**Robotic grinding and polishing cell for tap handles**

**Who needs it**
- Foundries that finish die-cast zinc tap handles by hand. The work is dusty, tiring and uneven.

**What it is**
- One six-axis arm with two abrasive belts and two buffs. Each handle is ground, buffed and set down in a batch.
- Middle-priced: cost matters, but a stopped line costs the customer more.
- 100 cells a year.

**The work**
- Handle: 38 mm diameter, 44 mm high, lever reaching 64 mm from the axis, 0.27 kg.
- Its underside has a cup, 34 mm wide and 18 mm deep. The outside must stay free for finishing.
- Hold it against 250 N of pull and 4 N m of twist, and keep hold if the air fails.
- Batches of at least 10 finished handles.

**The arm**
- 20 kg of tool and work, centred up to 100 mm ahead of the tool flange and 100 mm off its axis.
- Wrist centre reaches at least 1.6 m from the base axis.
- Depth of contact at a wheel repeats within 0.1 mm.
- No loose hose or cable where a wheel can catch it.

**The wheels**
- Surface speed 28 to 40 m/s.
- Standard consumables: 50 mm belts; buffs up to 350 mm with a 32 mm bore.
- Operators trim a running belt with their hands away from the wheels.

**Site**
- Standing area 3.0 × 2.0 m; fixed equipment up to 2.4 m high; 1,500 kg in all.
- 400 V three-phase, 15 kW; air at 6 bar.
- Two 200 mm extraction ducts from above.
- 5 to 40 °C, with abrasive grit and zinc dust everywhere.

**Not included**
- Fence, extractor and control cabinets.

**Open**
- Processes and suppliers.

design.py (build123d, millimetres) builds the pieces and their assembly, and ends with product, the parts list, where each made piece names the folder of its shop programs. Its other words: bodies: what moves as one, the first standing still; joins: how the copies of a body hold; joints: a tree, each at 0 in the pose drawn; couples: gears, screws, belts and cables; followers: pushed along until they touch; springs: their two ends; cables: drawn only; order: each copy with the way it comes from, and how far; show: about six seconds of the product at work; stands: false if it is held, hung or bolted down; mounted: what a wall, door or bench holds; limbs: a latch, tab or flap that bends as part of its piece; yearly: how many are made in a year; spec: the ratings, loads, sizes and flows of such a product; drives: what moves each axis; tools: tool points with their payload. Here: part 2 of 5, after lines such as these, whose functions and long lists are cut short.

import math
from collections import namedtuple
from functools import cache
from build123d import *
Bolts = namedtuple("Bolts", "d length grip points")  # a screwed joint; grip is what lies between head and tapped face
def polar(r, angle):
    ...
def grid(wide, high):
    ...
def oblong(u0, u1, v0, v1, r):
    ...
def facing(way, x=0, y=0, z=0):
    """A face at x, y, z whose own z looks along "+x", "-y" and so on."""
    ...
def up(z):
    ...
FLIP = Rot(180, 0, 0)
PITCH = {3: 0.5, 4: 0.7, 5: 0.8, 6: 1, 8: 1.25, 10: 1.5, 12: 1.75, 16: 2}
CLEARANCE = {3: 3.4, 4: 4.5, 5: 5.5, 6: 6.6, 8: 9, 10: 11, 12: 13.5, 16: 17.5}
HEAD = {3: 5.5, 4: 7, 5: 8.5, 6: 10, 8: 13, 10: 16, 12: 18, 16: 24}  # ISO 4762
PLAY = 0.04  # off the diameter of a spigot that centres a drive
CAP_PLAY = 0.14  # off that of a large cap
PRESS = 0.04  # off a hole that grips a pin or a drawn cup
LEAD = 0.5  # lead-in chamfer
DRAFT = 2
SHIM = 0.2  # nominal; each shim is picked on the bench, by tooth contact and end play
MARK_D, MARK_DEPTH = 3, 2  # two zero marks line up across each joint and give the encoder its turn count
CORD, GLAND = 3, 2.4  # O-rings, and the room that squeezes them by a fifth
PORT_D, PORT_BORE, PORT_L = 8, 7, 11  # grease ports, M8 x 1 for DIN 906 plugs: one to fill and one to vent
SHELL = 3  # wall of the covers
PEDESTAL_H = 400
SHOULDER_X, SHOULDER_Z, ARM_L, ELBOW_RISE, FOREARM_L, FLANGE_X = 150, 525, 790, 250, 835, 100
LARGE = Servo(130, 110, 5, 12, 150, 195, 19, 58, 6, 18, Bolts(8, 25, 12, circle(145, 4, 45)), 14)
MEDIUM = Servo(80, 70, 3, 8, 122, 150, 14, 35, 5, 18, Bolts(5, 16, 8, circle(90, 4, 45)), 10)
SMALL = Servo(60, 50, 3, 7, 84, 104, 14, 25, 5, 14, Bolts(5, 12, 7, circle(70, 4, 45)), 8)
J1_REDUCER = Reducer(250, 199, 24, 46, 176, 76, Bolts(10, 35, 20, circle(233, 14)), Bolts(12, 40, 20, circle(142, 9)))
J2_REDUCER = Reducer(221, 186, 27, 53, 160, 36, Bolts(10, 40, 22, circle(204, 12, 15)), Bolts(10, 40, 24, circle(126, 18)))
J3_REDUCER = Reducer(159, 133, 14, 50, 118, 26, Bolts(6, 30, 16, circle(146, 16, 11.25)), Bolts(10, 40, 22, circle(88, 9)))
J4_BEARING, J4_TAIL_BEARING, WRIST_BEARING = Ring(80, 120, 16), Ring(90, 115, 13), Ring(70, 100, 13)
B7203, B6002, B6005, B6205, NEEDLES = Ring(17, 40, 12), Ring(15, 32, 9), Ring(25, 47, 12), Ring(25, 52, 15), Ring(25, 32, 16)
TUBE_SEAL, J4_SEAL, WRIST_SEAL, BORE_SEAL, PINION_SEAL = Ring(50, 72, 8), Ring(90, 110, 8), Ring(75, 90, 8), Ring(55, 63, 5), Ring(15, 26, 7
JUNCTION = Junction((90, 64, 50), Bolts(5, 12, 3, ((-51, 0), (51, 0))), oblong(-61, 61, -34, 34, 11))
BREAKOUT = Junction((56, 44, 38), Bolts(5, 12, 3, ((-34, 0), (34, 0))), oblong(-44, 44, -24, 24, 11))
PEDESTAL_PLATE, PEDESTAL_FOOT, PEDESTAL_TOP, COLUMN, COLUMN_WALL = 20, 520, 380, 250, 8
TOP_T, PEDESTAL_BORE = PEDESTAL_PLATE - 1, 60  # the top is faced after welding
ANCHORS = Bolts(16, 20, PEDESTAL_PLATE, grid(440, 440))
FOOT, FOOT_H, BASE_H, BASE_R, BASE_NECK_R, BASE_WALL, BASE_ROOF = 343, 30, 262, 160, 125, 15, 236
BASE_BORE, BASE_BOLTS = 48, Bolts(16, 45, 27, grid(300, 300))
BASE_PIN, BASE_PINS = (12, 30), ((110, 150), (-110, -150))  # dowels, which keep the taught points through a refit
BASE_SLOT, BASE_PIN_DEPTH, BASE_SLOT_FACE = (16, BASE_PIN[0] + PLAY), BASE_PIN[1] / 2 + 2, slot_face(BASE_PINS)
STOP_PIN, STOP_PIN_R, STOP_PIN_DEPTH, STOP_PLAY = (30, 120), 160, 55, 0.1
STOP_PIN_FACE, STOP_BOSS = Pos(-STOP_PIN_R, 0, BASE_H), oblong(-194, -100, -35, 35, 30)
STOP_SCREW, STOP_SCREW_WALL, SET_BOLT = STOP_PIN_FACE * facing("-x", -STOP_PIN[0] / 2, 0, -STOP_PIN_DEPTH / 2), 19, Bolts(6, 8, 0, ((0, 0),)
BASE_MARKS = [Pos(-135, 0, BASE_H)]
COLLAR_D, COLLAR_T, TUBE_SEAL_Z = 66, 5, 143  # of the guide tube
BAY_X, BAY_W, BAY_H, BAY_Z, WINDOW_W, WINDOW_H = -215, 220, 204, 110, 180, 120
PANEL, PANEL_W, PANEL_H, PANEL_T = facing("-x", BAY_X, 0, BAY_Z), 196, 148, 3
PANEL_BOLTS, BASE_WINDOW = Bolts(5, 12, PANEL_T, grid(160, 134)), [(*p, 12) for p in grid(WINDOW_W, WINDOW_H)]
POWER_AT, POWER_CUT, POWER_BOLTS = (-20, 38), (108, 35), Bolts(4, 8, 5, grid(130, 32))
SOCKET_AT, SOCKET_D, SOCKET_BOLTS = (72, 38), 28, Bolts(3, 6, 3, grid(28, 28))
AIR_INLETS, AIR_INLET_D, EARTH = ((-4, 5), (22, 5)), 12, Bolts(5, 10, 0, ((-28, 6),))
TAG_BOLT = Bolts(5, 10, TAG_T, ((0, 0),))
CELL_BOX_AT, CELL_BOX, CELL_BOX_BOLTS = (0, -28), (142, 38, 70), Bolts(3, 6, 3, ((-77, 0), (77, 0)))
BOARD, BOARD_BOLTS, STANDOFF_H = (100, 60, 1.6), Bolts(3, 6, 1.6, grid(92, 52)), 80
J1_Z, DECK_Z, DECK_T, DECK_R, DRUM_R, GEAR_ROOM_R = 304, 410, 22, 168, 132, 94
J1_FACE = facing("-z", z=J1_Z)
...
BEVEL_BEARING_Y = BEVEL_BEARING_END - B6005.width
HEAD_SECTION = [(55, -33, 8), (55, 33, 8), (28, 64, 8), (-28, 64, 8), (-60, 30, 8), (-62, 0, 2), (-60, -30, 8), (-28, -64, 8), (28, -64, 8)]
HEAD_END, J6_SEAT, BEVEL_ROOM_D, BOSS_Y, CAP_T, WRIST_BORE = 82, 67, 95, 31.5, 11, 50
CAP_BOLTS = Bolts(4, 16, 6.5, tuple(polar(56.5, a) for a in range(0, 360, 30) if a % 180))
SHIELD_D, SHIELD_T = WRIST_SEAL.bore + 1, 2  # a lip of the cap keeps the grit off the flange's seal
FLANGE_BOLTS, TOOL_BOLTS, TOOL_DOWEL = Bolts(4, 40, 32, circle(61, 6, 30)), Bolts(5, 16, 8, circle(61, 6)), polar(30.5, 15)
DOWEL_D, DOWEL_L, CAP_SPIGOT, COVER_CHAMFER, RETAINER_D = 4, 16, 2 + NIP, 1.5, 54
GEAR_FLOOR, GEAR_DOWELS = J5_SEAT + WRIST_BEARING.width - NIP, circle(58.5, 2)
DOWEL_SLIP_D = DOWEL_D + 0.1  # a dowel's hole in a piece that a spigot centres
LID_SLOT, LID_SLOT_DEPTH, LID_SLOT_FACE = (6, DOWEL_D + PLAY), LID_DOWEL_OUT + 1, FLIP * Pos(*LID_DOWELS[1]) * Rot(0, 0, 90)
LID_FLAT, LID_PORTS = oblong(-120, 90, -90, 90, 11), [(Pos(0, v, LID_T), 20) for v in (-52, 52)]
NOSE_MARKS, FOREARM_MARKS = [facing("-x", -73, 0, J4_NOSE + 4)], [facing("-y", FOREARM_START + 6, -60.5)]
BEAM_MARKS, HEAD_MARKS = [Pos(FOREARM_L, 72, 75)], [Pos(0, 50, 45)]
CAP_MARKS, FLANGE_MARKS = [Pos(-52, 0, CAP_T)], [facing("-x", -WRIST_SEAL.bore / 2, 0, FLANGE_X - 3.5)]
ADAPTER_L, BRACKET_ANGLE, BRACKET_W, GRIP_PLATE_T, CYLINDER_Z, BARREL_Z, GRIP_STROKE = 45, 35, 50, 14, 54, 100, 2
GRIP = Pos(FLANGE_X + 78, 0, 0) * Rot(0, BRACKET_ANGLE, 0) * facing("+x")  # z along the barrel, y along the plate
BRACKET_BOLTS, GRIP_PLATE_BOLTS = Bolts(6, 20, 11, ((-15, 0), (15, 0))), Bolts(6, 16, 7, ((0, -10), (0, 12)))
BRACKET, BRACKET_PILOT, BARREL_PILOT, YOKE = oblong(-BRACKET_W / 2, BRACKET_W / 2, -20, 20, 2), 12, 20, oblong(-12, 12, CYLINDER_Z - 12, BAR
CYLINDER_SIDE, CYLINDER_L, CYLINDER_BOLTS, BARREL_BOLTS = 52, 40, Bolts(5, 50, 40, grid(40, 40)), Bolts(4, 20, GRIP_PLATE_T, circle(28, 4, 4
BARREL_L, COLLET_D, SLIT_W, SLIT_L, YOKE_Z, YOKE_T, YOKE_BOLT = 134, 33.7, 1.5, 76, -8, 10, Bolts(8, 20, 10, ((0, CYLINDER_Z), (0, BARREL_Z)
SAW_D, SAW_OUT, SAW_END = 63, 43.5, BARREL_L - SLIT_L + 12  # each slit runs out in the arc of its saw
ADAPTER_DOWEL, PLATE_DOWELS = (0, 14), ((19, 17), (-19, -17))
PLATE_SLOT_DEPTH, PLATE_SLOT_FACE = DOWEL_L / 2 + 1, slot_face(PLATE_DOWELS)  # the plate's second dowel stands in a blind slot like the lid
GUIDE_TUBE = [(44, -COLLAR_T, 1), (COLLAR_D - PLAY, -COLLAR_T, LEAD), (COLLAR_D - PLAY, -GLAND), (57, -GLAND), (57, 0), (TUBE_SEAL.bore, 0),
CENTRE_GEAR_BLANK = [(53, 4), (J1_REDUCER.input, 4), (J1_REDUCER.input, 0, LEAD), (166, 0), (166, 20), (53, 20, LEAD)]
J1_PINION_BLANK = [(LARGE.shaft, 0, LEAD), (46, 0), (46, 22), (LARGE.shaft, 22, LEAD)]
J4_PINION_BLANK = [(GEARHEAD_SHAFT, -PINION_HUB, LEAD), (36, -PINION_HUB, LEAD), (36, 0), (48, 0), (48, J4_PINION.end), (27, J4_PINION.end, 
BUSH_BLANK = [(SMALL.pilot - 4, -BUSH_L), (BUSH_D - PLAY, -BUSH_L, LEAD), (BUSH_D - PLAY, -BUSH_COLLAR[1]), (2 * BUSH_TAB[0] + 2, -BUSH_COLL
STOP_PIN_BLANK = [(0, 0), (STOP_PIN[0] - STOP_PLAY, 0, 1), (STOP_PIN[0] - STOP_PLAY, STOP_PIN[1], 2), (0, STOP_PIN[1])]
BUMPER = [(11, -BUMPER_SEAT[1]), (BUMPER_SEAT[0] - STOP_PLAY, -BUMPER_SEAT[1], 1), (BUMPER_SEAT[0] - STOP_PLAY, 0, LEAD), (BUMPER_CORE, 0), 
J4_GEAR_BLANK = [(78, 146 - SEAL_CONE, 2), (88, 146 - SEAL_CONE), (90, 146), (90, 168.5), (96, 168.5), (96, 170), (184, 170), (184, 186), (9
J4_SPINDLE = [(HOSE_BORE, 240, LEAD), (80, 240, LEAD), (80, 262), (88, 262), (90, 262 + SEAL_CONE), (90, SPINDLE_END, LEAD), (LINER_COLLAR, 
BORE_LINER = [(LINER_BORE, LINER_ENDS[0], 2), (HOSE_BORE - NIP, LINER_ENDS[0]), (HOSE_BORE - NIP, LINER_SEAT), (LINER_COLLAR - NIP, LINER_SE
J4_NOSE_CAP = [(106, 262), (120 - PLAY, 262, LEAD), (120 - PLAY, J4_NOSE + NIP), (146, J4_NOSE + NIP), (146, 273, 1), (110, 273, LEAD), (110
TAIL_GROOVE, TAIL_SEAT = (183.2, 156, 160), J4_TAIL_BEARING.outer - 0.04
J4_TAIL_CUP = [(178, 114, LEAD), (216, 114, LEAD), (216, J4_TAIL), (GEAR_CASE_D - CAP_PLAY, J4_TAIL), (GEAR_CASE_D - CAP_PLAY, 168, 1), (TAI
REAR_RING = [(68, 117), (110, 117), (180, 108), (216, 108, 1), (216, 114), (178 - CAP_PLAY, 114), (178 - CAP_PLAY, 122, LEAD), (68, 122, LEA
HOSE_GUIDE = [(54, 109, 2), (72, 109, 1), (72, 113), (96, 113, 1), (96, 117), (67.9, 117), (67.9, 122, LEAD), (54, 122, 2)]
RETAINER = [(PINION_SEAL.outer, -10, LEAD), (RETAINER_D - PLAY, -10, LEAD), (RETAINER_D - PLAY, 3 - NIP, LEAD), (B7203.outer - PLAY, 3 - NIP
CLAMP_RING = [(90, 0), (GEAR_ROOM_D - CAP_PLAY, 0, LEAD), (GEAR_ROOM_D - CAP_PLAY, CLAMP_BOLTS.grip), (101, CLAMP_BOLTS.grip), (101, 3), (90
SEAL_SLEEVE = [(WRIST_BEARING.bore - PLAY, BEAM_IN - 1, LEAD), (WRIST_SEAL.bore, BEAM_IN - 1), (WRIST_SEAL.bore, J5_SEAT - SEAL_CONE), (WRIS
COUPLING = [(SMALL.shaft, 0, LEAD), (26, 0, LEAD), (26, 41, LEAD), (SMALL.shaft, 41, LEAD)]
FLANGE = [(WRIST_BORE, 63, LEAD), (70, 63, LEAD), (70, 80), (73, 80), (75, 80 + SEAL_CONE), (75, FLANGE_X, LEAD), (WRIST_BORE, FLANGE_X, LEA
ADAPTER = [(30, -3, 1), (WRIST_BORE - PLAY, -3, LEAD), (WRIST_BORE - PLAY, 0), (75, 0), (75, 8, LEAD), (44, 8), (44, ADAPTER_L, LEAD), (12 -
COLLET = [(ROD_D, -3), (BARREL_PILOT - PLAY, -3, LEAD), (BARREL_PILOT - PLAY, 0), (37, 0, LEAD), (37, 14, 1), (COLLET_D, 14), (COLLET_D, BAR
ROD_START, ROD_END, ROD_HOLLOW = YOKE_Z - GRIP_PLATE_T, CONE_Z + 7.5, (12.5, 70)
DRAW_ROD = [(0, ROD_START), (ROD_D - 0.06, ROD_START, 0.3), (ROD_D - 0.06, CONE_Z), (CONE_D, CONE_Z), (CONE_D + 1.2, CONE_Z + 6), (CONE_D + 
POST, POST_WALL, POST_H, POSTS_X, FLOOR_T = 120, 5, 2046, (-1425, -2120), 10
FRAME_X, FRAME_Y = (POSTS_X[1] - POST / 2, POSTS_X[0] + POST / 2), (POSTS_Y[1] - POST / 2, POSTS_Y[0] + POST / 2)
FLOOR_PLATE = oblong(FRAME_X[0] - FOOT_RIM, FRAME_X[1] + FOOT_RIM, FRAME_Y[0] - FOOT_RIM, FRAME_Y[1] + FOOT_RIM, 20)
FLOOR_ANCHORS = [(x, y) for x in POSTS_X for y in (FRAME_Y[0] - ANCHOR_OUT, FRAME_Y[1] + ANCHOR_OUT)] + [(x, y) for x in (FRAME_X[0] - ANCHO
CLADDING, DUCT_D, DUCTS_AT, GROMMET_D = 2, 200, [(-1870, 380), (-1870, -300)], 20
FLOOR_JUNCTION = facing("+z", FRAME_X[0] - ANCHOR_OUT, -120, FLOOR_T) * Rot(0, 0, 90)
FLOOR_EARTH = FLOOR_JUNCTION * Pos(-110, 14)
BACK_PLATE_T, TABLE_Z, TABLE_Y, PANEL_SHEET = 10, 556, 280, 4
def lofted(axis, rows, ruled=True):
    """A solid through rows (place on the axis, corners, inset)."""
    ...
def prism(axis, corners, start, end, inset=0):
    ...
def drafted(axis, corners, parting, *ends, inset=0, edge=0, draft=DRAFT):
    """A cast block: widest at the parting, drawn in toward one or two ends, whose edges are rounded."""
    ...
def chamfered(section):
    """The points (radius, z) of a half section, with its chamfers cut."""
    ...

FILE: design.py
def turned(section, face=Location(), mode=Mode.ADD, arc=360):
    """Revolves a half section about the z of a face."""
    with BuildSketch(Plane(face * Plane.XZ.location)) as half:
        with BuildLine():
            Polyline(*chamfered(section), close=True)
        make_face()
    return revolve(half.sketch.faces(), Axis(face.position, Plane(face).z_dir), arc, mode=mode)


def rod(d, start, end, face=Location(), points=((0, 0),), mode=Mode.ADD):
    with Locations(*[face * Pos(u, v, (start + end) / 2) for u, v in points]):
        Cylinder(d / 2, abs(end - start), mode=mode)


def bore(d, start, end, face=Location(), points=((0, 0),)):
    rod(d, start, end, face, points, Mode.SUBTRACT)


def block(x0, x1, y0, y1, z0, z1, face=Location(), mode=Mode.ADD):
    with Locations(face * Pos((x0 + x1) / 2, (y0 + y1) / 2, (z0 + z1) / 2)):
        Box(abs(x1 - x0), abs(y1 - y0), abs(z1 - z0), mode=mode)


def band(inner, outer, start, end):
    return [(inner, start), (outer, start), (outer, end), (inner, end)]


def seat(face, d, depth):
    """A bored seat with its lead-in."""
    turned([(0, -depth), (d, -depth), (d, -LEAD), (d + 2 * LEAD, 0), (0, 0)], face, Mode.SUBTRACT)


def thread_depth(bolts):
    return math.ceil(bolts.length - bolts.grip + 1.5 * PITCH[bolts.d])


def tapped(face, bolts, through=0):
    """Tapped holes under a face; blind ones have the tap drill's run-out."""
    bore(bolts.d, 0, -(through or thread_depth(bolts)), face, bolts.points)
    if not through:
        bore(bolts.d - PITCH[bolts.d], 0, -thread_depth(bolts) - 2 * PITCH[bolts.d], face, bolts.points)


def drilled(face, bolts, sunk=0):
    """Clearance holes through what lies on a face, and counterbores over them."""
    bore(CLEARANCE[bolts.d], 0, bolts.grip, face, bolts.points)
    if sunk:
        bore(HEAD[bolts.d] + (0.5 if bolts.d < 5 else 1), bolts.grip, bolts.grip + sunk, face, bolts.points)


def scallops(face, bolts, ways, width, start):
    """Flutes that run up from a cover's screws and open outward, each at its angle."""
    with BuildSketch(Plane(face * up(start))) as flutes:
        for at, way in zip(bolts.points, ways):
            with Locations(Pos(*at) * Rot(0, 0, way) * Pos(15, 0)):
                SlotCenterToCenter(30, width)
    extrude(flutes.sketch, 90, mode=Mode.SUBTRACT)


def junction_seat(face, box):
    add(face * prism("z", box.flat, 0, 8), mode=Mode.SUBTRACT)
    tapped(face, box.bolts)


def grease_ports(ports):
    for face, depth in ports:
        bore(PORT_D, 2, -PORT_L, face)
        bore(PORT_BORE, 0, -depth, face)


def zero_marks(faces):
    for face in faces:
        bore(MARK_D, MARK_DEPTH, -MARK_DEPTH, face)


def dowel_holes(face, points, reach=DOWEL_L / 2):
    bore(DOWEL_D, 0, -reach - 1, face, points)


def dowel_slot(face, size, depth):
    with BuildSketch(Plane(face)) as slot:
        SlotOverall(*size)
    extrude(slot.sketch, -depth, mode=Mode.SUBTRACT)


def keyway_top(shaft, key):
    return shaft / 2 + key / 2 - 0.2  # DIN 6885


def keyway(shaft, key, start, end):
    block(0, keyway_top(shaft, key), -key / 2, key / 2, start, end, mode=Mode.SUBTRACT)


def parallel_key(shaft, key, start, end):
    block(0, keyway_top(shaft, key) - 0.3, -key / 2, key / 2, start, end)


def cut_teeth(gear):
    """Involute tooth gaps, 20 degrees; a tooth stands on +x."""
    pitch_r, slant = gear.module * gear.teeth / 2, math.radians(20)
    base_r, root_r, tip_r = pitch_r * math.cos(slant), pitch_r - 1.25 * gear.module, pitch_r + 1.1 * gear.module

    def flank(r):
        roll = math.acos(min(base_r / r, 1))
        return polar(r, math.degrees((math.pi * gear.module / 2 + gear.backlash) / (2 * pitch_r) + math.tan(roll) - roll - math.tan(slant) + slant))

    low = max(base_r, root_r)
    with BuildSketch() as gap:
        with BuildLine():
            ThreePointArc(flank(low), flank((low + tip_r) / 2), flank(tip_r))
            if low > root_r:
                Line(flank(root_r), flank(low))
            mirror(about=Plane.XZ)
            for x, y in (flank(root_r), flank(tip_r)):
                Line((x, y), (x, -y))
        make_face()
    gaps = [up(gear.start) * Rot(0, 0, (k + 0.5) * 360 / gear.teeth) * gap.face() for k in range(gear.teeth)]
    extrude(gaps, gear.end - gear.start, dir=(0, 0, 1), mode=Mode.SUBTRACT)


def crowned(rim, end, crown, edge, inset=0):
    """A cover's body along y: flanks from its rim to its end, closed by a spherical crown. With inset, the room inside."""
    ball = Pos(*crown[0]) * Solid.make_sphere(crown[1] - inset)
    body = (lofted("y", [*[(rim[0] - 1, rim[1], inset)] * bool(inset), (*rim, inset), (*end, inset)]) & ball).solid()
    return body.fillet(edge - inset, body.faces().filter_by(GeomType.SPHERE)[0].edges())


def blend(part, radius, where):
    """Rounds the inside corners whose middles lie where given."""
    def hollow(edge):
        a, b = (face.normal_at(edge @ 0.5) for face in part.faces() if edge in face.edges())
        return a.dot(b) < 0.9 and part.is_inside(edge @ 0.5 + (a - b) * 0.3)

    fillet([edge for edge in part.edges() if where(edge @ 0.5) and hollow(edge)], radius)


def plain_turned(section):
    with BuildPart() as piece:
        turned(section)
    return piece.part


# ---- Pedestal and base


def make_pedestal_foot():
    with BuildPart() as plate:
        add(prism("z", [(*p, 30) for p in grid(PEDESTAL_FOOT, PEDESTAL_FOOT)], 0, PEDESTAL_PLATE))
        bore(20, 0, PEDESTAL_PLATE, points=ANCHORS.points)
        bore(PEDESTAL_BORE, 0, PEDESTAL_PLATE)
    return plate.part


def box_tube(side, wall, length):
    with BuildPart() as tube:
        with BuildSketch():
            RectangleRounded(side, side, 2 * wall)
            RectangleRounded(side - 2 * wall, side - 2 * wall, wall, mode=Mode.SUBTRACT)
        extrude(amount=length)
    return tube.part


def make_pedestal_column():
    return box_tube(COLUMN, COLUMN_WALL, PEDESTAL_H - PEDESTAL_PLATE - TOP_T)


def make_pedestal_top():
    with BuildPart() as plate:
        add(prism("z", [(*p, 20) for p in grid(PEDESTAL_TOP, PEDESTAL_TOP)], 0, TOP_T))
        tapped(up(TOP_T), BASE_BOLTS, TOP_T)
        bore(BASE_PIN[0] - PRESS, TOP_T - BASE_PIN[1] / 2, TOP_T, points=BASE_PINS)
        bore(PEDESTAL_BORE, 0, TOP_T)
    return plate.part


def base_bell(wall, start, end):
    """The bell and the connector bay behind it; with wall, the room inside."""
    turned([(0, start), (2 * (BASE_R - wall), start), (2 * (BASE_R - wall - 8), 170), (2 * (BASE_NECK_R - wall), end), (0, end)])
    add(drafted("z", oblong(BAY_X - 6, -60, -BAY_W / 2, BAY_W / 2, 24), start, BAY_H - wall, inset=wall, edge=6, draft=1.2))


@cache
def base_body():
    with BuildPart() as body:
        add(drafted("z", [(*p, 22) for p in grid(FOOT, FOOT)], 0, FOOT_H, edge=4))
        base_bell(0, 0, BASE_H)
        add(drafted("z", STOP_BOSS, BAY_H - BASE_WALL / 2, BASE_H))
        blend(body.part, 5, lambda p: abs(p.Z - FOOT_H) < 0.01 and p.X > 0)
    return body.part


@cache
def base_room():
    with BuildPart() as room:
        base_bell(BASE_WALL, -3, BASE_ROOF)
        turned([(0, -30), (2 * BASE_R - 40, -30), (2 * BASE_R - 36, 0), (0, 0)])
    return room.part


def make_base():
    with BuildPart() as base:
        add(base_body())
        add(base_room(), mode=Mode.SUBTRACT)
        seat(up(BASE_H), J1_REDUCER.output, BASE_H - J1_FOOT.position.Z)
        seat(J1_FOOT * FLIP, COLLAR_D, COLLAR_T)
        bore(BASE_BORE, BASE_ROOF, BASE_H)
        drilled(J1_FOOT, J1_REDUCER.output_bolts, sunk=4)
        drilled(Location(), BASE_BOLTS, sunk=5)
        bore(BASE_PIN[0], 0, BASE_PIN_DEPTH, points=BASE_PINS[:1])
        dowel_slot(BASE_SLOT_FACE, BASE_SLOT, BASE_PIN_DEPTH)
        seat(STOP_PIN_FACE, STOP_PIN[0], STOP_PIN_DEPTH)
        tapped(STOP_SCREW * up(STOP_SCREW_WALL), SET_BOLT, STOP_SCREW_WALL + 1)
        zero_marks(BASE_MARKS)
        block(-BAY_W, BAY_W, -BAY_H, BAY_H, 0, 10, PANEL, Mode.SUBTRACT)
        add(PANEL * prism("z", BASE_WINDOW, -BASE_WALL - 2, 0), mode=Mode.SUBTRACT)
        tapped(PANEL, PANEL_BOLTS, BASE_WALL + 2)
    return base.part


def make_stop_pin():
    return plain_turned(STOP_PIN_BLANK)


def shifted(points, *offsets):
    return tuple((u + du, v + dv) for du, dv in offsets for u, v in points)


PANEL_TAPS = shifted(SOCKET_BOLTS.points, SOCKET_AT) + shifted(CELL_BOX_BOLTS.points, CELL_BOX_AT) + shifted(BOARD_BOLTS.points, CELL_BOX_AT)


def make_connector_plate():
    with BuildPart() as plate:
        with BuildSketch():
            RectangleRounded(PANEL_W, PANEL_H, 8)
            with Locations(CELL_BOX_AT):
                RectangleRounded(CELL_BOX[0] + 1, CELL_BOX[1] + 1, 3, mode=Mode.SUBTRACT)
            with Locations(POWER_AT):
                RectangleRounded(*POWER_CUT, 2, mode=Mode.SUBTRACT)
        extrude(amount=PANEL_T)
        tapped(Pos(*POWER_AT, PANEL_T), POWER_BOLTS, PANEL_T)
        bore(SOCKET_D + 0.5, 0, PANEL_T, points=[SOCKET_AT])
        bore(AIR_INLET_D, 0, PANEL_T, points=AIR_INLETS)
        drilled(Location(), PANEL_BOLTS)
        tapped(up(PANEL_T), SOCKET_BOLTS._replace(points=PANEL_TAPS), PANEL_T)
        tapped(up(PANEL_T), EARTH, PANEL_T)
    return plate.part


def make_backup_board():
    with BuildPart() as board:
        with BuildSketch():
            Rectangle(*BOARD[:2])
        extrude(amount=BOARD[2])
        bore(3.2, 0, BOARD[2], points=BOARD_BOLTS.points)
    return board.part


def make_guide_tube():
    return plain_turned(GUIDE_TUBE)


# ---- Turret

TURRET_PARTING = DECK_Z - 10
CHEEK = [(SHOULDER_X - CHEEK_R - 8, TURRET_PARTING + 1, 1), (SHOULDER_X + CHEEK_R + 3, TURRET_PARTING + 1, 1),
         (SHOULDER_X + CHEEK_R - 3, SHOULDER_Z + CHEEK_R, CHEEK_R), (SHOULDER_X - CHEEK_R + 5, SHOULDER_Z + CHEEK_R, CHEEK_R)]


@cache
def turret_body():
    with BuildPart() as body:
        turned([(0, J1_Z), (2 * DRUM_R - 6, J1_Z), (2 * DRUM_R, DECK_Z - DECK_T - 8), (2 * DRUM_R + 16, DECK_Z - DECK_T), (2 * DECK_R - 2, DECK_Z - DECK_T, 3), (2 * DECK_R, TURRET_PARTING), (2 * DECK_R - 2, DECK_Z, 3), (0, DECK_Z)])
        add(drafted("z", oblong(-200, 200, DECK_FLAT, 200, 5), TURRET_PARTING, J1_Z - 1, DECK_Z + 1), mode=Mode.INTERSECT)
        add(drafted("z", NOSE, TURRET_PARTING, DECK_Z - DECK_T + 1, DECK_Z - 1, edge=3))  # the nose under the shoulder
        add(drafted("z", J1_LUG, TURRET_PARTING, J1_Z + 2, edge=2, draft=1.2))
        add([drafted("z", corners, TURRET_PARTING, foot, top, edge=2) for corners, foot, top in J2_LUGS])
        add(drafted("z", STRAP_BOSS, TURRET_PARTING, STRAP_FACE.position.Z, edge=2))
        add(Pos(*J1_MOTOR_AT) * drafted("z", [(*p, 20) for p in grid(LARGE.side + 4, LARGE.side + 4)], TURRET_PARTING, DECK_Z - DECK_T - 4, J1_PAD_Z + 3))
        turned([(0, -82), (76, -82, 5), (86, -24), (0, -24)], J1_PAD)  # the bulge round the pinion
        add(prism("y", CHEEK, CHEEK_OUT - 10, CHEEK_IN + 10) & drafted("z", oblong(0, 300, CHEEK_OUT - 6, CHEEK_IN + 6, 6), TURRET_PARTING, 660, draft=1.1))
        add(SHROUD_FACE * prism("z", RIB, -RIB_T, 0).split(Plane((0, 0, -RIB_T), z_dir=(0, -0.04, 1))))
        blend(body.part, 5, lambda p: p.Z > DECK_Z + 10 and 245 < p.X < 262 and CHEEK_IN < p.Y < CHEEK_IN + 8)
    return body.part


GEAR_ROOM = [(0, J1_Z - 5), (2 * GEAR_ROOM_R + 3, J1_Z - 5), (2 * GEAR_ROOM_R - 2, DECK_Z - DECK_T, 4), (0, DECK_Z - DECK_T)]
J2_FLAT_D, J2_PAD_D = J2_REDUCER.flange + 5, 172
TURRET_PORTS = [(Pos(-5, -72, DECK_Z), 25), (facing("-x", 2 - DRUM_R, z=345), 42), *[(Pos(SHOULDER_X, -76, SHOULDER_Z) * Rot(0, a, 0) * up(r), 77) for a, r in ((70, 116), (-70, 117.5))]]
J1_PAD_FLAT = [(*p, 11) for p in grid(LARGE.side + 8, LARGE.side + 8)]

def make_turret():
    with BuildPart() as turret:
        add(turret_body())
        turned(GEAR_ROOM, mode=Mode.SUBTRACT)
        seat(J1_FACE, J1_REDUCER.spigot, J1_REDUCER.back + GLAND)
        tapped(J1_FACE, J1_REDUCER.case_bolts)
        add(J1_PAD * prism("z", J1_PAD_FLAT, 0, 4), mode=Mode.SUBTRACT)
        bore(TUBE_SEAL.outer, DECK_Z - 9, J1_PAD_Z)
        bore(TUBE_SEAL.bore + 4, J1_Z, DECK_Z)
        seat(J1_PAD, LARGE.pilot, LARGE.pilot_h + GLAND)
        bore(PINION_ROOM[0], 0, -PINION_ROOM[1], J1_PAD)
        tapped(J1_PAD, LARGE.bolts)
        bore(J2_FLAT_D, 0, 10, J2_FACE)
        seat(J2_FACE, J2_REDUCER.spigot, J2_REDUCER.back + GLAND)
        tapped(J2_FACE, J2_REDUCER.case_bolts)
        bore(J2_PAD_D, 0, 10, J2_PAD)
        seat(J2_PAD, LARGE.pilot, LARGE.pilot_h + GLAND)
        bore(90, 0, CHEEK_OUT - CHEEK_IN, J2_PAD)
        tapped(J2_PAD, LARGE.bolts)
        junction_seat(TURRET_JUNCTION, JUNCTION)
        bore(44, 0, 5, TURRET_EARTH)
        tapped(TURRET_EARTH, TAG_BOLT)
        bore(CLIP_SPOT_D, 0, 8, CLIP_SPOT)
        tapped(DRUM_CLIP, CLIP_BOLT)
        tapped(STRAP_FACE, STRAP_BOLTS)
        bore(22, 0, 5, EYE)
        tapped(EYE, EYE_BOLT)
        bore(STAY_D + 2, 0, 5, STAY_FOOT)
        drilled(STAY_FOOT * FLIP, STAY_FOOT_BOLT)
        grease_ports(TURRET_PORTS)
        zero_marks(TURRET_MARKS)
        tapped(SHROUD_FACE, SHROUD_BOLTS, RIB_T)
    return turret.part


def make_conduit_strap():
    with BuildPart() as strap:
        add(prism("z", STRAP, 0, STRAP_BOLTS.grip))
        drilled(Location(), STRAP_BOLTS)
        tapped(STRAP_CLIP, CLIP_BOLT, STRAP_BOLTS.grip)
    return strap.part


def make_centre_gear():
    with BuildPart() as gear:
        turned(CENTRE_GEAR_BLANK)
        cut_teeth(CENTRE_GEAR)
        drilled(up(4), CENTRE_GEAR_BOLTS)
    return gear.part


def make_j1_pinion():
    with BuildPart() as pinion:
        turned(J1_PINION_BLANK)
        cut_teeth(J1_PINION)
        keyway(LARGE.shaft, LARGE.key, 0, J1_PINION.end)
    return pinion.part


@cache
def shroud_bodies():
    """The outside, the room in it, and all that lies beyond its edge."""
    beyond = prism("y", SHROUD_CUT, -500, 600).fuse(prism("y", oblong(-700, 700, -100, 1400, 1), -600, SHROUD_RIM[0]))
    body, room = (crowned(SHROUD_RIM, SHROUD_END, SHROUD_CROWN, 10, inset) for inset in (0, SHELL))
    stay_pad = STAY_FOOT * STAY_TOP * Solid.make_cone(13, 18, 2)
    return [SHROUD_LIE * solid for solid in (body, room.cut(stay_pad), beyond)]


def make_shoulder_shroud():
    body, room, beyond = shroud_bodies()
    with BuildPart() as shroud:
        add(body)
        add(room, mode=Mode.SUBTRACT)
        add(beyond, mode=Mode.SUBTRACT)
        drilled(SHROUD_LIE * SHROUD_FACE, SHROUD_BOLTS)
        drilled(SHROUD_LIE * STAY_FOOT * STAY_TOP, STAY_TOP_BOLT)
    return shroud.part


def make_shroud_stay():
    with BuildPart() as stay:
        rod(STAY_D, 0, STAY_L + STAY_D)
        split(bisect_by=Plane(STAY_TOP), keep=Keep.BOTTOM)
        tapped(FLIP, STAY_FOOT_BOLT)
        tapped(STAY_TOP, STAY_TOP_BOLT)
    return stay.part


# ---- Lower arm


def arm_beam(wall=0):
    """The bowed beam, thinner toward the elbow; with wall, the room inside."""
    slope = (ARM_THICK[0] - ARM_THICK[1]) / ARM_L
    outer = [(x + 10, z, r) for x, z, r in ARM_OUTLINE]
    beam = lofted("y", [(-ARM_THICK[0] - 20, outer, wall + 12), (-ARM_RIDGE, ARM_OUTLINE, wall - 2), (-wall, ARM_OUTLINE, wall + 1)])
    beam = beam.split(Plane((0, wall - ARM_THICK[0], 0), z_dir=(0, 1, -slope)))
    for side, radius in zip((-1, 0), ARM_EDGE):
        beam = beam.fillet(max(radius - wall, 4), beam.faces().sort_by(SortBy.AREA)[-2:].sort_by(Axis.Y)[side].edges())
    return beam


def cable_pad(x, z, lean):
    return Pos(x, 0, z) * Rot(0, lean, 0)


@cache
def arm_body():
    with BuildPart() as body:
        add(arm_beam())
        for hub in ARM_HUBS:
            add((hub.face * up(-hub.recess) * Solid.make_cone(hub.boss_r, hub.root_r, 100)).split(Plane.XZ.offset(ARM_RIDGE), Keep.BOTTOM))
        add([cable_pad(*pad) * drafted("y", oblong(-11, 11, -40, 40, 5), -2, PAD_H, edge=2, draft=5) for pad in CABLE_PADS])
        add([drafted("y", STOP_PAD, -2, PAD_H + 2, edge=2, draft=5), drafted("y", STOP_LUG, -2, STOP_LUG_H, edge=2)])
        blend(body.part, 3, lambda p: abs(p.Y) < 0.01 and 110 < p.Z < 650)
        add([drafted("y", oblong(x - 12, x + 14, z - 14, z + 14, 10), -ARM_RIDGE, y, edge=2) for x, y, z in CLIP_LUGS])
    return body.part


@cache
def arm_room():
    with BuildPart() as room:
        add(arm_beam(ARM_WALL))
        add(prism("y", STOP_PAD, -16, 0), mode=Mode.SUBTRACT)
        turned([(0, 0), (46, 0), (26, -24), (0, -24)], BUMPER_FLOOR, Mode.SUBTRACT)
        for at in CLIP_LUGS:
            bore(22, 0, -22, facing("-y", *at))
        for hub in ARM_HUBS:
            floor = hub.reducer.output_bolts.grip + 2
            turned([(0, floor), (2 * hub.pocket_r, floor, 3), (2 * hub.pocket_r + 10, hub.mouth), (2 * hub.pocket_r - 6, hub.mouth + 55), (0, hub.mouth + 55)], hub.face)
        turned([(0, -20), (CORE_HOLE_D + 1, -20), (CORE_HOLE_D - 1, 20), (0, 20)], facing("+y", CORE_HOLE[0], 0, CORE_HOLE[1]))
    return room.part


BUMPER_FACE = facing("+y", BUMPER_AT[0], PAD_H, BUMPER_AT[1])
BUMPER_FLOOR = BUMPER_FACE * up(-BUMPER_SEAT[1])
SPARE_FACE, SPARE_HOLE = facing("+y", SPARE_STOP[0], PAD_H + 2, SPARE_STOP[1]), (18, 14)
PAD_FACES = [cable_pad(*pad) * facing("+y", y=PAD_H) for pad in CABLE_PADS]
CLIP_FACES = [facing("-y", *at) * Rot(0, 0, turn) for at, turn in zip(CLIP_LUGS, CLIP_TURNS)]


def make_lower_arm():
    with BuildPart() as arm:
        add(arm_body())
        add(arm_room(), mode=Mode.SUBTRACT)
        for hub in ARM_HUBS:
            seat(hub.face * FLIP * up(hub.recess), hub.reducer.output, hub.recess)
            drilled(hub.face, hub.reducer.output_bolts, sunk=4)
        for face in PAD_FACES:
            tapped(face, PAD_HOLES)
        bore(48, 0, 3, BUMPER_FACE)
        seat(BUMPER_FACE, *BUMPER_SEAT)
        tapped(BUMPER_FLOOR, BUMPER_BOLT)
        bore(SPARE_HOLE[0], 0, -SPARE_HOLE[1], SPARE_FACE)
        zero_marks(ARM_MARKS)
        for face in CLIP_FACES:
            tapped(face, CLIP_BOLT)
    return arm.part


def make_bumper():
    return plain_turned(BUMPER)


# ---- Elbow


def barrel(grow=0):
    return [(2 * (r + grow) if r else 0, x) for r, x in BARREL]


WAIST = [(2 * WAIST_R, 0), (2 * HUB_R + 50, 0), (2 * HUB_R + 46, -WAIST_Y), (2 * WAIST_R, -WAIST_Y, 4)]
WAIST_FACE, WAIST_ARC = facing("-y") * Rot(0, 0, 108), 140


@cache
def elbow_body():
    y, z = J4_PAD.position.Y, J4_PAD.position.Z
    with BuildPart() as body:
        turned(barrel(), J4_AXIS * Rot(0, 0, -90))
        add(drafted("y", oblong(J4_WALL + 2, 320, 100, 400, 5), 160, ELBOW_SIDE - 1, draft=1.2), mode=Mode.SUBTRACT)  # room for the J4 drive
        add(drafted("y", ELBOW_NEAR, 0, ELBOW_SIDE, edge=5, draft=ELBOW_DRAFT))
        add(drafted("y", ELBOW_TAB, 0, ELBOW_SIDE, draft=ELBOW_DRAFT))
        add(drafted("y", ELBOW_FAR, 0, ELBOW_BACK, edge=10))
        add(drafted("y", NAME_PAD, ELBOW_SIDE - 1, ELBOW_SIDE + 3, draft=10))
        turned([(0, 0), (2 * HUB_R + 4, 0), (2 * HUB_R, -HUB_Y, 2), (0, -HUB_Y)], facing("-y"))
        add(drafted("y", J3_STOP, 0, J3_STOP_Y, edge=2, draft=1.2))
        for start, half, corner in ((EAR_X, EAR_R, EAR_R - 2), (EAR_X + 22, EAR_R + 1, 10)):  # round the pinion, and under the gearhead's flange
            ear = [(60, z - half - 6, 1), (y + half + 1, z - half, corner), (y + half, z + half, corner), (60, z + half + 6, 1)]
            add(prism("x", ear, start - 5, J4_WALL + 5) & drafted("y", oblong(start - 2, J4_WALL + 3.5, 150, 320, 5), 55, 150, draft=1.2))
    return body.part


@cache
def elbow_rooms():
    """The cored rooms: gear case with neck, and the waist of the hub, each with what reaches out of the casting."""
    with BuildPart() as case:
        turned([(0, J4_TAIL - 40), (GEAR_CASE_D - 6, J4_TAIL - 30), (GEAR_CASE_D - 6, GEAR_CASE_END - 3, 4), (THROAT_D, GEAR_CASE_END - 3), (THROAT_D, J4_NOSE + 30), (0, J4_NOSE + 38)], J4_AXIS)
        add(drafted("y", NECK_ROOM, 0, ELBOW_BACK + ELBOW_WALL, ELBOW_SIDE - ELBOW_WALL - 4))
        add(BELLY * prism("z", BELLY_WINDOW, -30, 20))
        add(drafted("y", SIDE_WINDOW, 40, ELBOW_SIDE + 20))
        add(lofted("z", [(ELBOW_RISE - RELIEF_D / 2 + rise, [(HARNESS_X - HARNESS_SLANT * rise + v, u, r) for u, v, r in HARNESS_SLOT], 0) for rise in (-35, 15)]))
        rod(J3_LEAD_D, 0, 75, J3_LEAD_HOLE)
    with BuildPart() as waist:
        turned(WAIST, WAIST_FACE, arc=WAIST_ARC)
    return case.part, waist.part


def j3_bay():
    return drafted("y", J3_BAY, ELBOW_SIDE + 1, J3_PAD.position.Y + 2, inset=-3, edge=4)


J3_PAD_FLAT, J3_LEAD_HOLE = [(*p, 11) for p in grid(MEDIUM.side + 6, MEDIUM.side + 6)], facing("-x", 150, 0, 62)
J4_PAD_FLAT = oblong(-32, 50, -70, 75, 11)
ELBOW_PORTS = [(facing("-z", 0, -20.5, -HUB_R - 1), 68), (facing("-x", -WAIST_R, -20.5), 56), *[(Pos(178, 0, ELBOW_RISE) * Rot(a, 0, 0) * up(BARREL_R), 18) for a in (20, 110)]]
NAME_PAD, PAD_TAPS = oblong(150, 180, 34, 66, 6), Bolts(5, 6, 0, shifted(grid(14, 16), (165, -50)))


def make_elbow_casing():
    with BuildPart() as casing:
        add(elbow_body())
        add([*elbow_rooms(), j3_bay()], mode=Mode.SUBTRACT)
        bore(J3_REDUCER.flange + 5, 0, 40, J3_FACE)
        seat(J3_FACE, J3_REDUCER.spigot, J3_REDUCER.back + GLAND)
        tapped(J3_FACE, J3_REDUCER.case_bolts)
        add(J3_PAD * prism("z", J3_PAD_FLAT, 0, 6), mode=Mode.SUBTRACT)
        seat(J3_PAD, MEDIUM.pilot, MEDIUM.pilot_h + GLAND)
        bore(56, 0, J3_Y - J3_PAD.position.Y, J3_PAD)
        tapped(J3_PAD, MEDIUM.bolts)
        seat(J4_AXIS * up(J4_TAIL) * FLIP, RELIEF_D, RELIEF_END - J4_TAIL)
        turned([(0, RELIEF_END), (RELIEF_D, RELIEF_END), (GEAR_CASE_D, RELIEF_END + RELIEF_CONE), (GEAR_CASE_D, GEAR_CASE_END), (0, GEAR_CASE_END)], J4_AXIS, Mode.SUBTRACT)
        tapped(J4_AXIS * up(J4_TAIL) * FLIP, TAIL_BOLTS)
        seat(J4_AXIS * up(J4_NOSE), J4_BEARING.outer, J4_BEARING.width + 2)
        tapped(J4_AXIS * up(J4_NOSE), NOSE_BOLTS)
        add(J4_PAD * prism("z", J4_PAD_FLAT, 0, 70), mode=Mode.SUBTRACT)
        bore(BUSH_COLLAR[0] + 1, 0, -BUSH_COLLAR[1], BUSH_SEAT)
        add(J4_PAD * prism("z", TAB_WINDOW, -BUSH_COLLAR[1], 0), mode=Mode.SUBTRACT)
        seat(BUSH_SEAT * up(-BUSH_COLLAR[1]), BUSH_D, BUSH_L - BUSH_COLLAR[1] + 1)
        bore(SMALL.pilot, 0, EAR_X + 6 - J4_WALL, BUSH_SEAT)
        tapped(J4_PAD, GEARHEAD_TAPS)
        junction_seat(ELBOW_JUNCTION, BREAKOUT)
        tapped(ELBOW_FACE, ELBOW_COVER_BOLTS)
        tapped(ELBOW_FACE, J4_COVER_BOLTS)
        tapped(ELBOW_FACE * up(3), PAD_TAPS)
        tapped(ELBOW_EARTH, TAG_BOLT)
        tapped(HOSE_POST, CLIP_BOLT)
        grease_ports(ELBOW_PORTS)
        zero_marks(ELBOW_MARKS)
    return casing.part


def make_elbow_cover():
    with BuildPart() as cover:
        add(crowned(ELBOW_COVER_RIM, ELBOW_COVER_END, ELBOW_COVER_CROWN, 9))
        add(prism("y", ELBOW_SEAM, ELBOW_SIDE, ELBOW_SIDE + 4).cut(prism("y", ELBOW_COVER_RIM[1], ELBOW_SIDE, ELBOW_SIDE + 4, SHELL / 2)), mode=Mode.SUBTRACT)
        rod(15, 0, ELBOW_COVER_BOLTS.grip, ELBOW_FACE, ELBOW_COVER_BOLTS.points)
        add(prism("y", ELBOW_TAB, ELBOW_SIDE, ELBOW_SIDE + ELBOW_COVER_BOLTS.grip, 1))
        add(crowned(ELBOW_COVER_RIM, ELBOW_COVER_END, ELBOW_COVER_CROWN, 9, SHELL), mode=Mode.SUBTRACT)
        drilled(ELBOW_FACE, ELBOW_COVER_BOLTS, sunk=40)
    return cover.part


def make_j4_cover():
    with BuildPart() as room:
        add(lofted("y", [(y + lift, corners, SHELL + 0.5) for (y, corners), lift in zip(J4_COVER, (-1, -1, -SHELL))]))
        split(bisect_by=J4_FACET.offset(-SHELL), keep=Keep.BOTTOM)
        scallops(ELBOW_FACE, J4_COVER_BOLTS, J4_SCALLOPS, 15, -2)
    with BuildPart() as cover:
        add(lofted("y", [(*row, 0) for row in J4_COVER]))
        split(bisect_by=J4_FACET, keep=Keep.BOTTOM)
        add(room.part, mode=Mode.SUBTRACT)
        turned([(0, J4_TAIL), (2 * BARREL_R + 3, J4_TAIL), (2 * BARREL_R + 3, J4_WALL + 6), (0, J4_WALL + 6)], J4_AXIS * Rot(0, 0, 180), Mode.SUBTRACT)
        drilled(ELBOW_FACE, J4_COVER_BOLTS)
        scallops(ELBOW_FACE, J4_COVER_BOLTS, J4_SCALLOPS, HEAD[J4_COVER_BOLTS.d] + 1, J4_COVER_BOLTS.grip)
    return cover.part


def make_j4_ring_gear():
    with BuildPart() as gear:
        turned(J4_GEAR_BLANK)
        cut_teeth(J4_GEAR)
        drilled(up(SPINDLE_END) * FLIP, SPINDLE_BOLTS)
    return gear.part


def make_j4_pinion():
    with BuildPart() as pinion:
        turned(J4_PINION_BLANK)
        cut_teeth(J4_PINION)
        keyway(GEARHEAD_SHAFT, GEARHEAD_KEY, -PINION_HUB, J4_PINION.end)
    return pinion.part


def bush_collar():
    with BuildSketch() as collar:
        Circle(BUSH_COLLAR[0] / 2)
        RectangleRounded(*BUSH_TAB, 1, align=(Align.MIN, Align.CENTER))
        fillet([v for v in collar.vertices() if 0 < v.X < BUSH_COLLAR[0] / 2], 4.5)
    return collar.sketch


def make_eccentric_bush():
    with BuildPart() as bush:
        turned(BUSH_BLANK)
        turned(band(BUSH_GROOVE[0], BUSH_D, *BUSH_GROOVE[1:]), mode=Mode.SUBTRACT)
        extrude(bush_collar(), -BUSH_L, mode=Mode.INTERSECT)
        seat(BUSH_BORE, SMALL.pilot, BUSH_L)
    return bush.part


def make_j4_spindle():
    with BuildPart() as spindle:
        turned(J4_SPINDLE)
        drilled(up(SPINDLE_END) * FLIP, SPINDLE_BOLTS)
    return spindle.part


def make_bore_liner():
    return plain_turned(BORE_LINER)


def make_j4_nose_cap():
    with BuildPart() as cap:
        turned(J4_NOSE_CAP)
        drilled(up(J4_NOSE), NOSE_BOLTS)
        zero_marks(NOSE_MARKS)
    return cap.part


def make_j4_tail_cup():
    with BuildPart() as cup:
        turned(J4_TAIL_CUP)
        turned(band(TAIL_GROOVE[0], 200, *TAIL_GROOVE[1:]), mode=Mode.SUBTRACT)
        drilled(up(J4_TAIL) * FLIP, TAIL_BOLTS)
        add(HARNESS_FACE * prism("z", HARNESS_SLOT, -10, 1), mode=Mode.SUBTRACT)
        tapped(HARNESS_CLIP, CLIP_BOLT)
    return cup.part


def make_rear_ring():
    with BuildPart() as ring:
        turned(REAR_RING)
        drilled(up(J4_TAIL) * FLIP, TAIL_BOLTS)
        tapped(up(117) * FLIP, GUIDE_BOLTS, 5)
    return ring.part


def make_hose_guide():
    with BuildPart() as guide:
        turned(HOSE_GUIDE)
        drilled(up(117) * FLIP, GUIDE_BOLTS)
    return guide.part


# ---- Forearm


def forearm_skin(inset=0):
    def section(tube, half, reach):
        return [(-tube, -tube * 0.45, tube), (-tube * 0.45, -tube * 0.95, tube), (50, -half, 120), (reach - 1, -half, 24), (reach + 1, 0, 300), (reach - 1, half, 24), (50, half, 120), (-tube * 0.45, tube * 0.95, tube), (-tube, tube * 0.45, tube)]

    return lofted("x", [(x, section(*sizes), inset) for x, *sizes in FOREARM_ROWS], ruled=False)


MOTOR_WALL_SECTION = oblong(60, WALL_TOP, -MOTOR_BAY_Z + 1, MOTOR_BAY_Z - 1, 8)


@cache
def forearm_body():
    with BuildPart() as body:
        add(forearm_skin())
        split(bisect_by=Plane.XZ.offset(-SEAM_Y))
        add(drafted("z", SCOOP, 0, -90, 90, draft=-DRAFT), mode=Mode.SUBTRACT)
        add(prism("x", MOTOR_WALL_SECTION, MOTOR_WALL, FOREARM_END))
        for corners, height, _ in FOREARM_PADS:
            add([drafted("z", corners, side * 50, side * height, edge=2) for side in (1, -1)])
    return body.part

@cache
def forearm_rooms():
    """The hose tube and the motor bay."""
    def section(tube):
        r = tube - FOREARM_WALL
        return [(-r, -r, r), (MOTOR_BAY_Y - 12, -r - 6, 16), (MOTOR_BAY_Y - 12, r + 6, 16), (-r, r, r)]

    tube = lofted("x", [(FOREARM_START + 28, section(62), 0), (FOREARM_END + 1, section(52), 0)])
    bay = drafted("y", oblong(MOTOR_BAY_X, MOTOR_WALL - 2, -MOTOR_BAY_Z, MOTOR_BAY_Z, 8), SEAM_Y + 50, MOTOR_BAY_Y, edge=5, draft=0)
    return tube, bay


MOTOR_SEAT = oblong(MOTOR_WALL - 24, MOTOR_WALL, -MOTOR_BAY_Z - 7, MOTOR_BAY_Z + 7, 8.5)


def make_forearm():
    with BuildPart() as forearm:
        add(forearm_body())
        add(forearm_rooms(), mode=Mode.SUBTRACT)
        add(prism("y", MOTOR_SEAT, MOTOR_BAY_Y + 3, WALL_TOP), mode=Mode.SUBTRACT)
        seat(facing("-x", FOREARM_START), J4_SEAL.bore + PLAY, SPINDLE_END - FOREARM_START)
        bore(HOSE_BORE, FOREARM_START, FOREARM_START + 30, facing("+x"))
        tapped(facing("-x", SPINDLE_END), SPINDLE_BOLTS)
        for y, z in WRIST_DRIVES:
            seat(facing("+x", FOREARM_END, y, z), RETAINER_D, 10)
            seat(facing("+x", FOREARM_END - 10, y, z), SMALL.pilot, FOREARM_END - 10 - MOTOR_WALL)
            drilled(facing("-x", FOREARM_END, y, z), WRIST_MOTOR_BOLTS)
        drilled(BEAM_ROOT, BEAM_BOLTS)
        drilled(BEAM_ROOT, BEAM_TOP_BOLT)
        turned([(0, -SINK_D / 2), (SINK_D, 0), (0, 0)], SINK_FACE, Mode.SUBTRACT)
        bore(DRIVER_HOLE, 0, FOREARM_START - MOTOR_BAY_X - 6, facing("-x", FOREARM_START), DRIVER_HOLES)
        zero_marks(FOREARM_MARKS)
        bore(LEAD_HOLE_D, 0, -16, LEAD_HOLE)
        tapped(FOREARM_EARTH, TAG_BOLT, 14)
        tapped(facing("+y", y=SEAM_Y), FOREARM_COVER_BOLTS)
        for _, height, points in FOREARM_PADS:
            tapped(up(height), Bolts(6, 5, 0, points))
    return forearm.part


def make_forearm_cover():
    with BuildPart() as room:
        add(forearm_skin(SHELL))
        split(bisect_by=Plane.YZ.offset(FOREARM_START + COVER_END))
        split(bisect_by=Plane.YZ.offset(FOREARM_END - COVER_END), keep=Keep.BOTTOM)
        scallops(facing("+y", y=SEAM_Y), FOREARM_COVER_BOLTS, FOREARM_SCALLOPS, 11, -2)
    with BuildPart() as cover:
        add(forearm_skin())
        split(bisect_by=Plane.XZ.offset(-SEAM_Y - GASKET_T), keep=Keep.BOTTOM)
        add(room.part, mode=Mode.SUBTRACT)
        add(prism("x", MOTOR_WALL_SECTION, FOREARM_END - COVER_END - 1, FOREARM_END + 1, -FOAM_GAP), mode=Mode.SUBTRACT)
        drilled(facing("+y", y=SEAM_Y), FOREARM_COVER_BOLTS)
        scallops(facing("+y", y=SEAM_Y), FOREARM_COVER_BOLTS, FOREARM_SCALLOPS, HEAD[FOREARM_COVER_BOLTS.d] + 0.5, FOREARM_COVER_BOLTS.grip)
    return cover.part


def make_cover_gasket():
    edge = [(FOREARM_START + 2, 66, 2), *[(x, half - 0.3, 100) for x, _, half, _ in FOREARM_ROWS[1:4]], (FOREARM_END, FOREARM_ROWS[-1][2] - 0.3, 1), (FOREARM_END, MOTOR_BAY_Z - 0.5, 1), (MOTOR_BAY_X, MOTOR_BAY_Z - 0.5, 8)]
    with BuildPart() as gasket:
        add(prism("z", edge + [(x, -v, r) for x, v, r in edge[::-1]], 0, GASKET_T))
        drilled(Location(), FOREARM_COVER_BOLTS)
    return gasket.part


def make_pinion_retainer():
    return plain_turned(RETAINER)


def make_coupling():
    with BuildPart() as sleeve:
        turned(COUPLING)
        keyway(SMALL.shaft, SMALL.key, 0, COUPLING[-1][1])
    return sleeve.part


# ---- Wrist


@cache
def beam_body():
    beam = (drafted("y", BEAM_OUTLINE, BEAM_PARTING, 20, 140, draft=3) & prism("z", BEAM_PLAN, -100, 100)).solid()
    broad = [f for f in beam.faces() if abs(f.normal_at().Y) > 0.8]
    rims = [e for f in broad for e in f.edges() if sum(e in g.edges() for g in broad) == 1]
    with BuildPart() as body:
        add(beam.fillet(9, rims))
        split(bisect_by=Plane.YZ.offset(FOREARM_END - 3))
        add(Pos(FOREARM_L, 0, 0) * drafted("y", LID, BEAM_PARTING + 4, BEAM_OUT + 2, inset=-2))
        turned([(0, BEAM_IN - 2), (124, BEAM_IN - 2), (130, BEAM_IN + 6), (0, BEAM_IN + 6)], J5_AXIS)
        add([drafted("y", corners, 30, floor, edge=5, draft=8) for corners, floor in BEAM_DIMPLES], mode=Mode.SUBTRACT)
    return body.part


def make_wrist_beam():
    with BuildPart() as beam:
        add(beam_body())
        split(bisect_by=Plane.YZ.offset(FOREARM_END))
        add(J5_AXIS * prism("z", LID_FLAT, BEAM_OUT, BEAM_OUT + 5), mode=Mode.SUBTRACT)
        bore(BEAM_FLAT_D, BEAM_IN - 5, BEAM_IN, J5_AXIS)
        turned([(0, GEAR_FLOOR), (GEAR_ROOM_D, GEAR_FLOOR), (GEAR_ROOM_D, BEAM_OUT - LID_CONE[1]), (LID_CONE[0], BEAM_OUT), (0, BEAM_OUT)], J5_AXIS, Mode.SUBTRACT)
        seat(J5_AXIS * up(GEAR_FLOOR), WRIST_BEARING.outer, GEAR_FLOOR - J5_SEAT)
        seat(J5_AXIS * up(J5_SEAT), WRIST_SEAL.outer, J5_SEAT - BEAM_IN)
        tapped(J5_AXIS * up(GEAR_FLOOR), CLAMP_BOLTS)
        tapped(J5_AXIS * up(BEAM_OUT), LID_BOLTS)
        dowel_holes(J5_AXIS * up(BEAM_OUT), LID_DOWELS, DOWEL_L - LID_DOWEL_OUT)
        for y, z in WRIST_DRIVES:
            root = facing("-x", FOREARM_END, y, z)
            seat(root, RETAINER_D, 3)
            seat(root * up(-3), B7203.outer, PAIR_END + SHIM - 3)
            turned([(0, -NEEDLE_FLOOR), (NEEDLES.outer - PRESS, -NEEDLE_FLOOR), (NEEDLES.outer - PRESS, -NEEDLE_START - LEAD), (NEEDLE_WAY, -NEEDLE_START), (NEEDLE_WAY, 0), (0, 0)], root, Mode.SUBTRACT)
            bore(PINION_WAY[0], 0, -PINION_WAY[1], root)
            tapped(root, WRIST_MOTOR_BOLTS)
        tapped(BEAM_ROOT, BEAM_BOLTS)
        tapped(BEAM_ROOT, BEAM_TOP_BOLT)
        zero_marks(BEAM_MARKS)
    return beam.part


def make_wrist_lid():
    with BuildPart() as lid:
        add(prism("z", LID, 0, LID_T))
        chamfer(lid.faces().sort_by(Axis.Z)[-1].edges(), COVER_CHAMFER)
        rod(GEAR_ROOM_D - CAP_PLAY, -LID_SPIGOT, 0)
        turned(band(LID_GROOVE[0], GEAR_ROOM_D, *LID_GROOVE[1:]), mode=Mode.SUBTRACT)
        seat(up(-LID_SPIGOT) * FLIP, B6002.outer, B6002.width + 0.5)  # its bearing floats
        bore(27, 0, LID_T - 2)
        dowel_holes(FLIP, LID_DOWELS[:1], LID_DOWEL_OUT)
        with BuildSketch(Plane(LID_SLOT_FACE)):
            SlotOverall(*LID_SLOT)
        extrude(amount=-LID_SLOT_DEPTH, mode=Mode.SUBTRACT)
        drilled(Location(), LID_BOLTS, sunk=6)
        grease_ports(LID_PORTS)
    return lid.part


def make_trunnion_shim():
    with BuildPart() as shim:
        turned(band(B6005.outer + 1, WRIST_BEARING.bore - 1, 0, SHIM))
        drilled(Location(), J5_GEAR_BOLTS)
        bore(CLEARANCE[DOWEL_D], 0, SHIM, points=GEAR_DOWELS)
    return shim.part


def make_j5_clamp_ring():
    with BuildPart() as ring:
        turned(CLAMP_RING)
        drilled(Location(), CLAMP_BOLTS)
    return ring.part


def make_seal_sleeve():
    return plain_turned(SEAL_SLEEVE)


TRUNNION = [(WRIST_BEARING.bore, BEAM_IN - 1), (WRIST_BEARING.bore, TRUNNION_END, LEAD), (0, TRUNNION_END)]


@cache
def head_body():
    with BuildPart() as body:
        turned([(0, BOSS_Y - 2), (72, BOSS_Y - 2), (90, BEAM_IN - 10), (90, BEAM_IN - 1), (0, BEAM_IN - 1)], facing("+y"))
        add(drafted("z", oblong(-70, 70, BOSS_Y - 1, 70, 5), 0, -70, 70), mode=Mode.INTERSECT)
        add(lofted("x", [(-3, HEAD_SECTION, 7), (22, HEAD_SECTION, 0), (HEAD_END, HEAD_SECTION, 0)]) & drafted("z", oblong(-2, 100, -80, 80, 5), 0, -70, 70))
    return body.part


def make_wrist_head():
    with BuildPart() as head:
        add(head_body())
        turned([(0, BEAM_IN - 1), *TRUNNION], facing("+y"))
        seat(facing("+x", HEAD_END), WRIST_BEARING.outer, HEAD_END - J6_SEAT)
        bore(BEVEL_ROOM_D, 10, J6_SEAT, facing("+x"))
        seat(facing("+x", 10), BORE_SEAL.outer, 7)
        bore(BORE_SEAL.bore + 2, -3, 10, facing("+x"))
        tapped(facing("+x", HEAD_END), CAP_BOLTS)
        seat(facing("+y", y=TRUNNION_END), B6005.outer, TRUNNION_END - BEVEL_BEARING_Y + SHIM)
        bore(45, BOSS_Y + 3, TRUNNION_END, facing("+y"))
        tapped(facing("+y", y=TRUNNION_END), J5_GEAR_BOLTS)
        bore(DOWEL_D, 0, -13, facing("+y", y=TRUNNION_END), GEAR_DOWELS)
        zero_marks(HEAD_MARKS)
    return head.part


def make_head_cap():
    with BuildPart() as cap:
        add(prism("z", HEAD_SECTION, 0, CAP_T))
        chamfer(cap.faces().sort_by(Axis.Z)[-1].edges(), COVER_CHAMFER)
        rod(WRIST_BEARING.outer - CAP_PLAY, -CAP_SPIGOT, 0)
        seat(up(-CAP_SPIGOT) * FLIP, WRIST_SEAL.outer, CAP_T + CAP_SPIGOT - SHIELD_T)
        bore(SHIELD_D, 0, CAP_T)
        drilled(Location(), CAP_BOLTS, sunk=6)
        zero_marks(CAP_MARKS)
    return cap.part


def make_tool_flange():
    with BuildPart() as flange:
        turned(FLANGE)
        drilled(up(FLANGE[0][1]), FLANGE_BOLTS, sunk=6)
        tapped(up(FLANGE_X), TOOL_BOLTS)
        dowel_holes(up(FLANGE_X), [TOOL_DOWEL])
        zero_marks(FLANGE_MARKS)
    return flange.part


# ---- Gripper. The collet goes in to the floor of the handle's cup; the cylinder pushes the yoke back with 750 N,
# and the draw rod's PTFE-coated cone presses the four fingers on the cup's wall with 3,570 N: 610 N against pulling off, 10.3 N m against turning.
# Pilot check valves keep the grip if the air fails.

TUBE_EXIT = facing("-y", z=18)


def make_tool_adapter():
    with BuildPart() as adapter:
        turned(ADAPTER)
        drilled(Location(), TOOL_BOLTS)
        bore(DOWEL_SLIP_D, 0, TOOL_BOLTS.grip, points=[TOOL_DOWEL])
        tapped(up(ADAPTER_L), BRACKET_BOLTS)
        dowel_holes(up(ADAPTER_L), [ADAPTER_DOWEL])
        bore(18, 0, 30, TUBE_EXIT)
    return adapter.part


BRACKET_FACE = facing("+x", FLANGE_X + ADAPTER_L)
BRACKET_SLOPE = BRACKET_FACE.inverse() * GRIP


def make_angle_bracket():
    with BuildPart() as bracket:
        add(prism("z", BRACKET, 0, 60))
        split(bisect_by=Plane(BRACKET_SLOPE), keep=Keep.BOTTOM)
        bore(BRACKET_PILOT, 0, 4)
        drilled(Location(), BRACKET_BOLTS, sunk=40)
        dowel_holes(FLIP, [(ADAPTER_DOWEL[0], -ADAPTER_DOWEL[1])])
        tapped(BRACKET_SLOPE, GRIP_PLATE_BOLTS)
        dowel_holes(BRACKET_SLOPE, PLATE_DOWELS)
    return bracket.part


GRIP_PLATE = [(-27, -24, 3), (27, -24, 3), (27, 86, 20), (21, BARREL_Z + 22, 14), (-21, BARREL_Z + 22, 14), (-27, 86, 20)]
CYLINDER_FACE, BARREL_FACE = Pos(0, CYLINDER_Z, GRIP_PLATE_T), Pos(0, BARREL_Z, GRIP_PLATE_T)


def make_gripper_plate():
    with BuildPart() as plate:
        add(prism("z", GRIP_PLATE, 0, GRIP_PLATE_T))
        drilled(Location(), GRIP_PLATE_BOLTS, sunk=8)
        bore(DOWEL_D, 0, GRIP_PLATE_T, points=PLATE_DOWELS[:1])
        dowel_slot(PLATE_SLOT_FACE, LID_SLOT, PLATE_SLOT_DEPTH)
        bore(18, 0, -GRIP_PLATE_T, CYLINDER_FACE)
        tapped(CYLINDER_FACE, CYLINDER_BOLTS, GRIP_PLATE_T)
        bore(BARREL_PILOT, 0, -GRIP_PLATE_T, BARREL_FACE)
        drilled(BARREL_FACE * FLIP, BARREL_BOLTS)
    return plate.part


def make_collet_barrel():
    with BuildPart() as collet:
        turned(COLLET)
        tapped(FLIP, BARREL_BOLTS)
        for turn in range(0, 360, 90):
            block(SAW_OUT - SAW_D / 2, SAW_OUT, -SLIT_W / 2, SLIT_W / 2, SAW_END, BARREL_L, Rot(0, 0, turn), Mode.SUBTRACT)
            bore(SAW_D, -SLIT_W / 2, SLIT_W / 2, Rot(0, 0, turn) * facing("+y", SAW_OUT, 0, SAW_END))
    return collet.part


def make_draw_rod():
    with BuildPart() as draw_rod:
        turned(DRAW_ROD)
        bore(ROD_HOLLOW[0], ROD_END - ROD_HOLLOW[1], ROD_END)
        tapped(up(ROD_START) * FLIP, YOKE_BOLT._replace(points=((0, 0),)))
    return draw_rod.part


def make_yoke():
    with BuildPart() as yoke:
        add(prism("z", YOKE, 0, YOKE_T))
        drilled(Location(), YOKE_BOLT)
    return yoke.part


# ---- Grinder and tray


def cut_plate(corners, thickness):
    with BuildPart() as plate:
        add(prism("z", corners, 0, thickness))
    return plate.part


def make_floor_plate():
    with BuildPart() as plate:
        add(prism("z", FLOOR_PLATE, 0, FLOOR_T))
        bore(20, 0, FLOOR_T, points=FLOOR_ANCHORS)
        tapped(FLOOR_JUNCTION, JUNCTION.bolts, FLOOR_T)
        tapped(FLOOR_EARTH, TAG_BOLT, FLOOR_T)
    return plate.part


def make_post():
    return box_tube(POST, POST_WALL, POST_H)


def make_top_rail():
    return box_tube(POST, POST_WALL, FRAME_Y[1] - FRAME_Y[0])


def make_sill():
    return box_tube(POST, POST_WALL, TABLE_Y - FRAME_Y[0] - POST)


def make_roof_panel():
    with BuildPart() as panel:
        add(prism("z", oblong(*FRAME_X, *FRAME_Y, 20), 0, CLADDING, 15))
        bore(DUCT_D, 0, CLADDING, points=DUCTS_AT)
    return panel.part
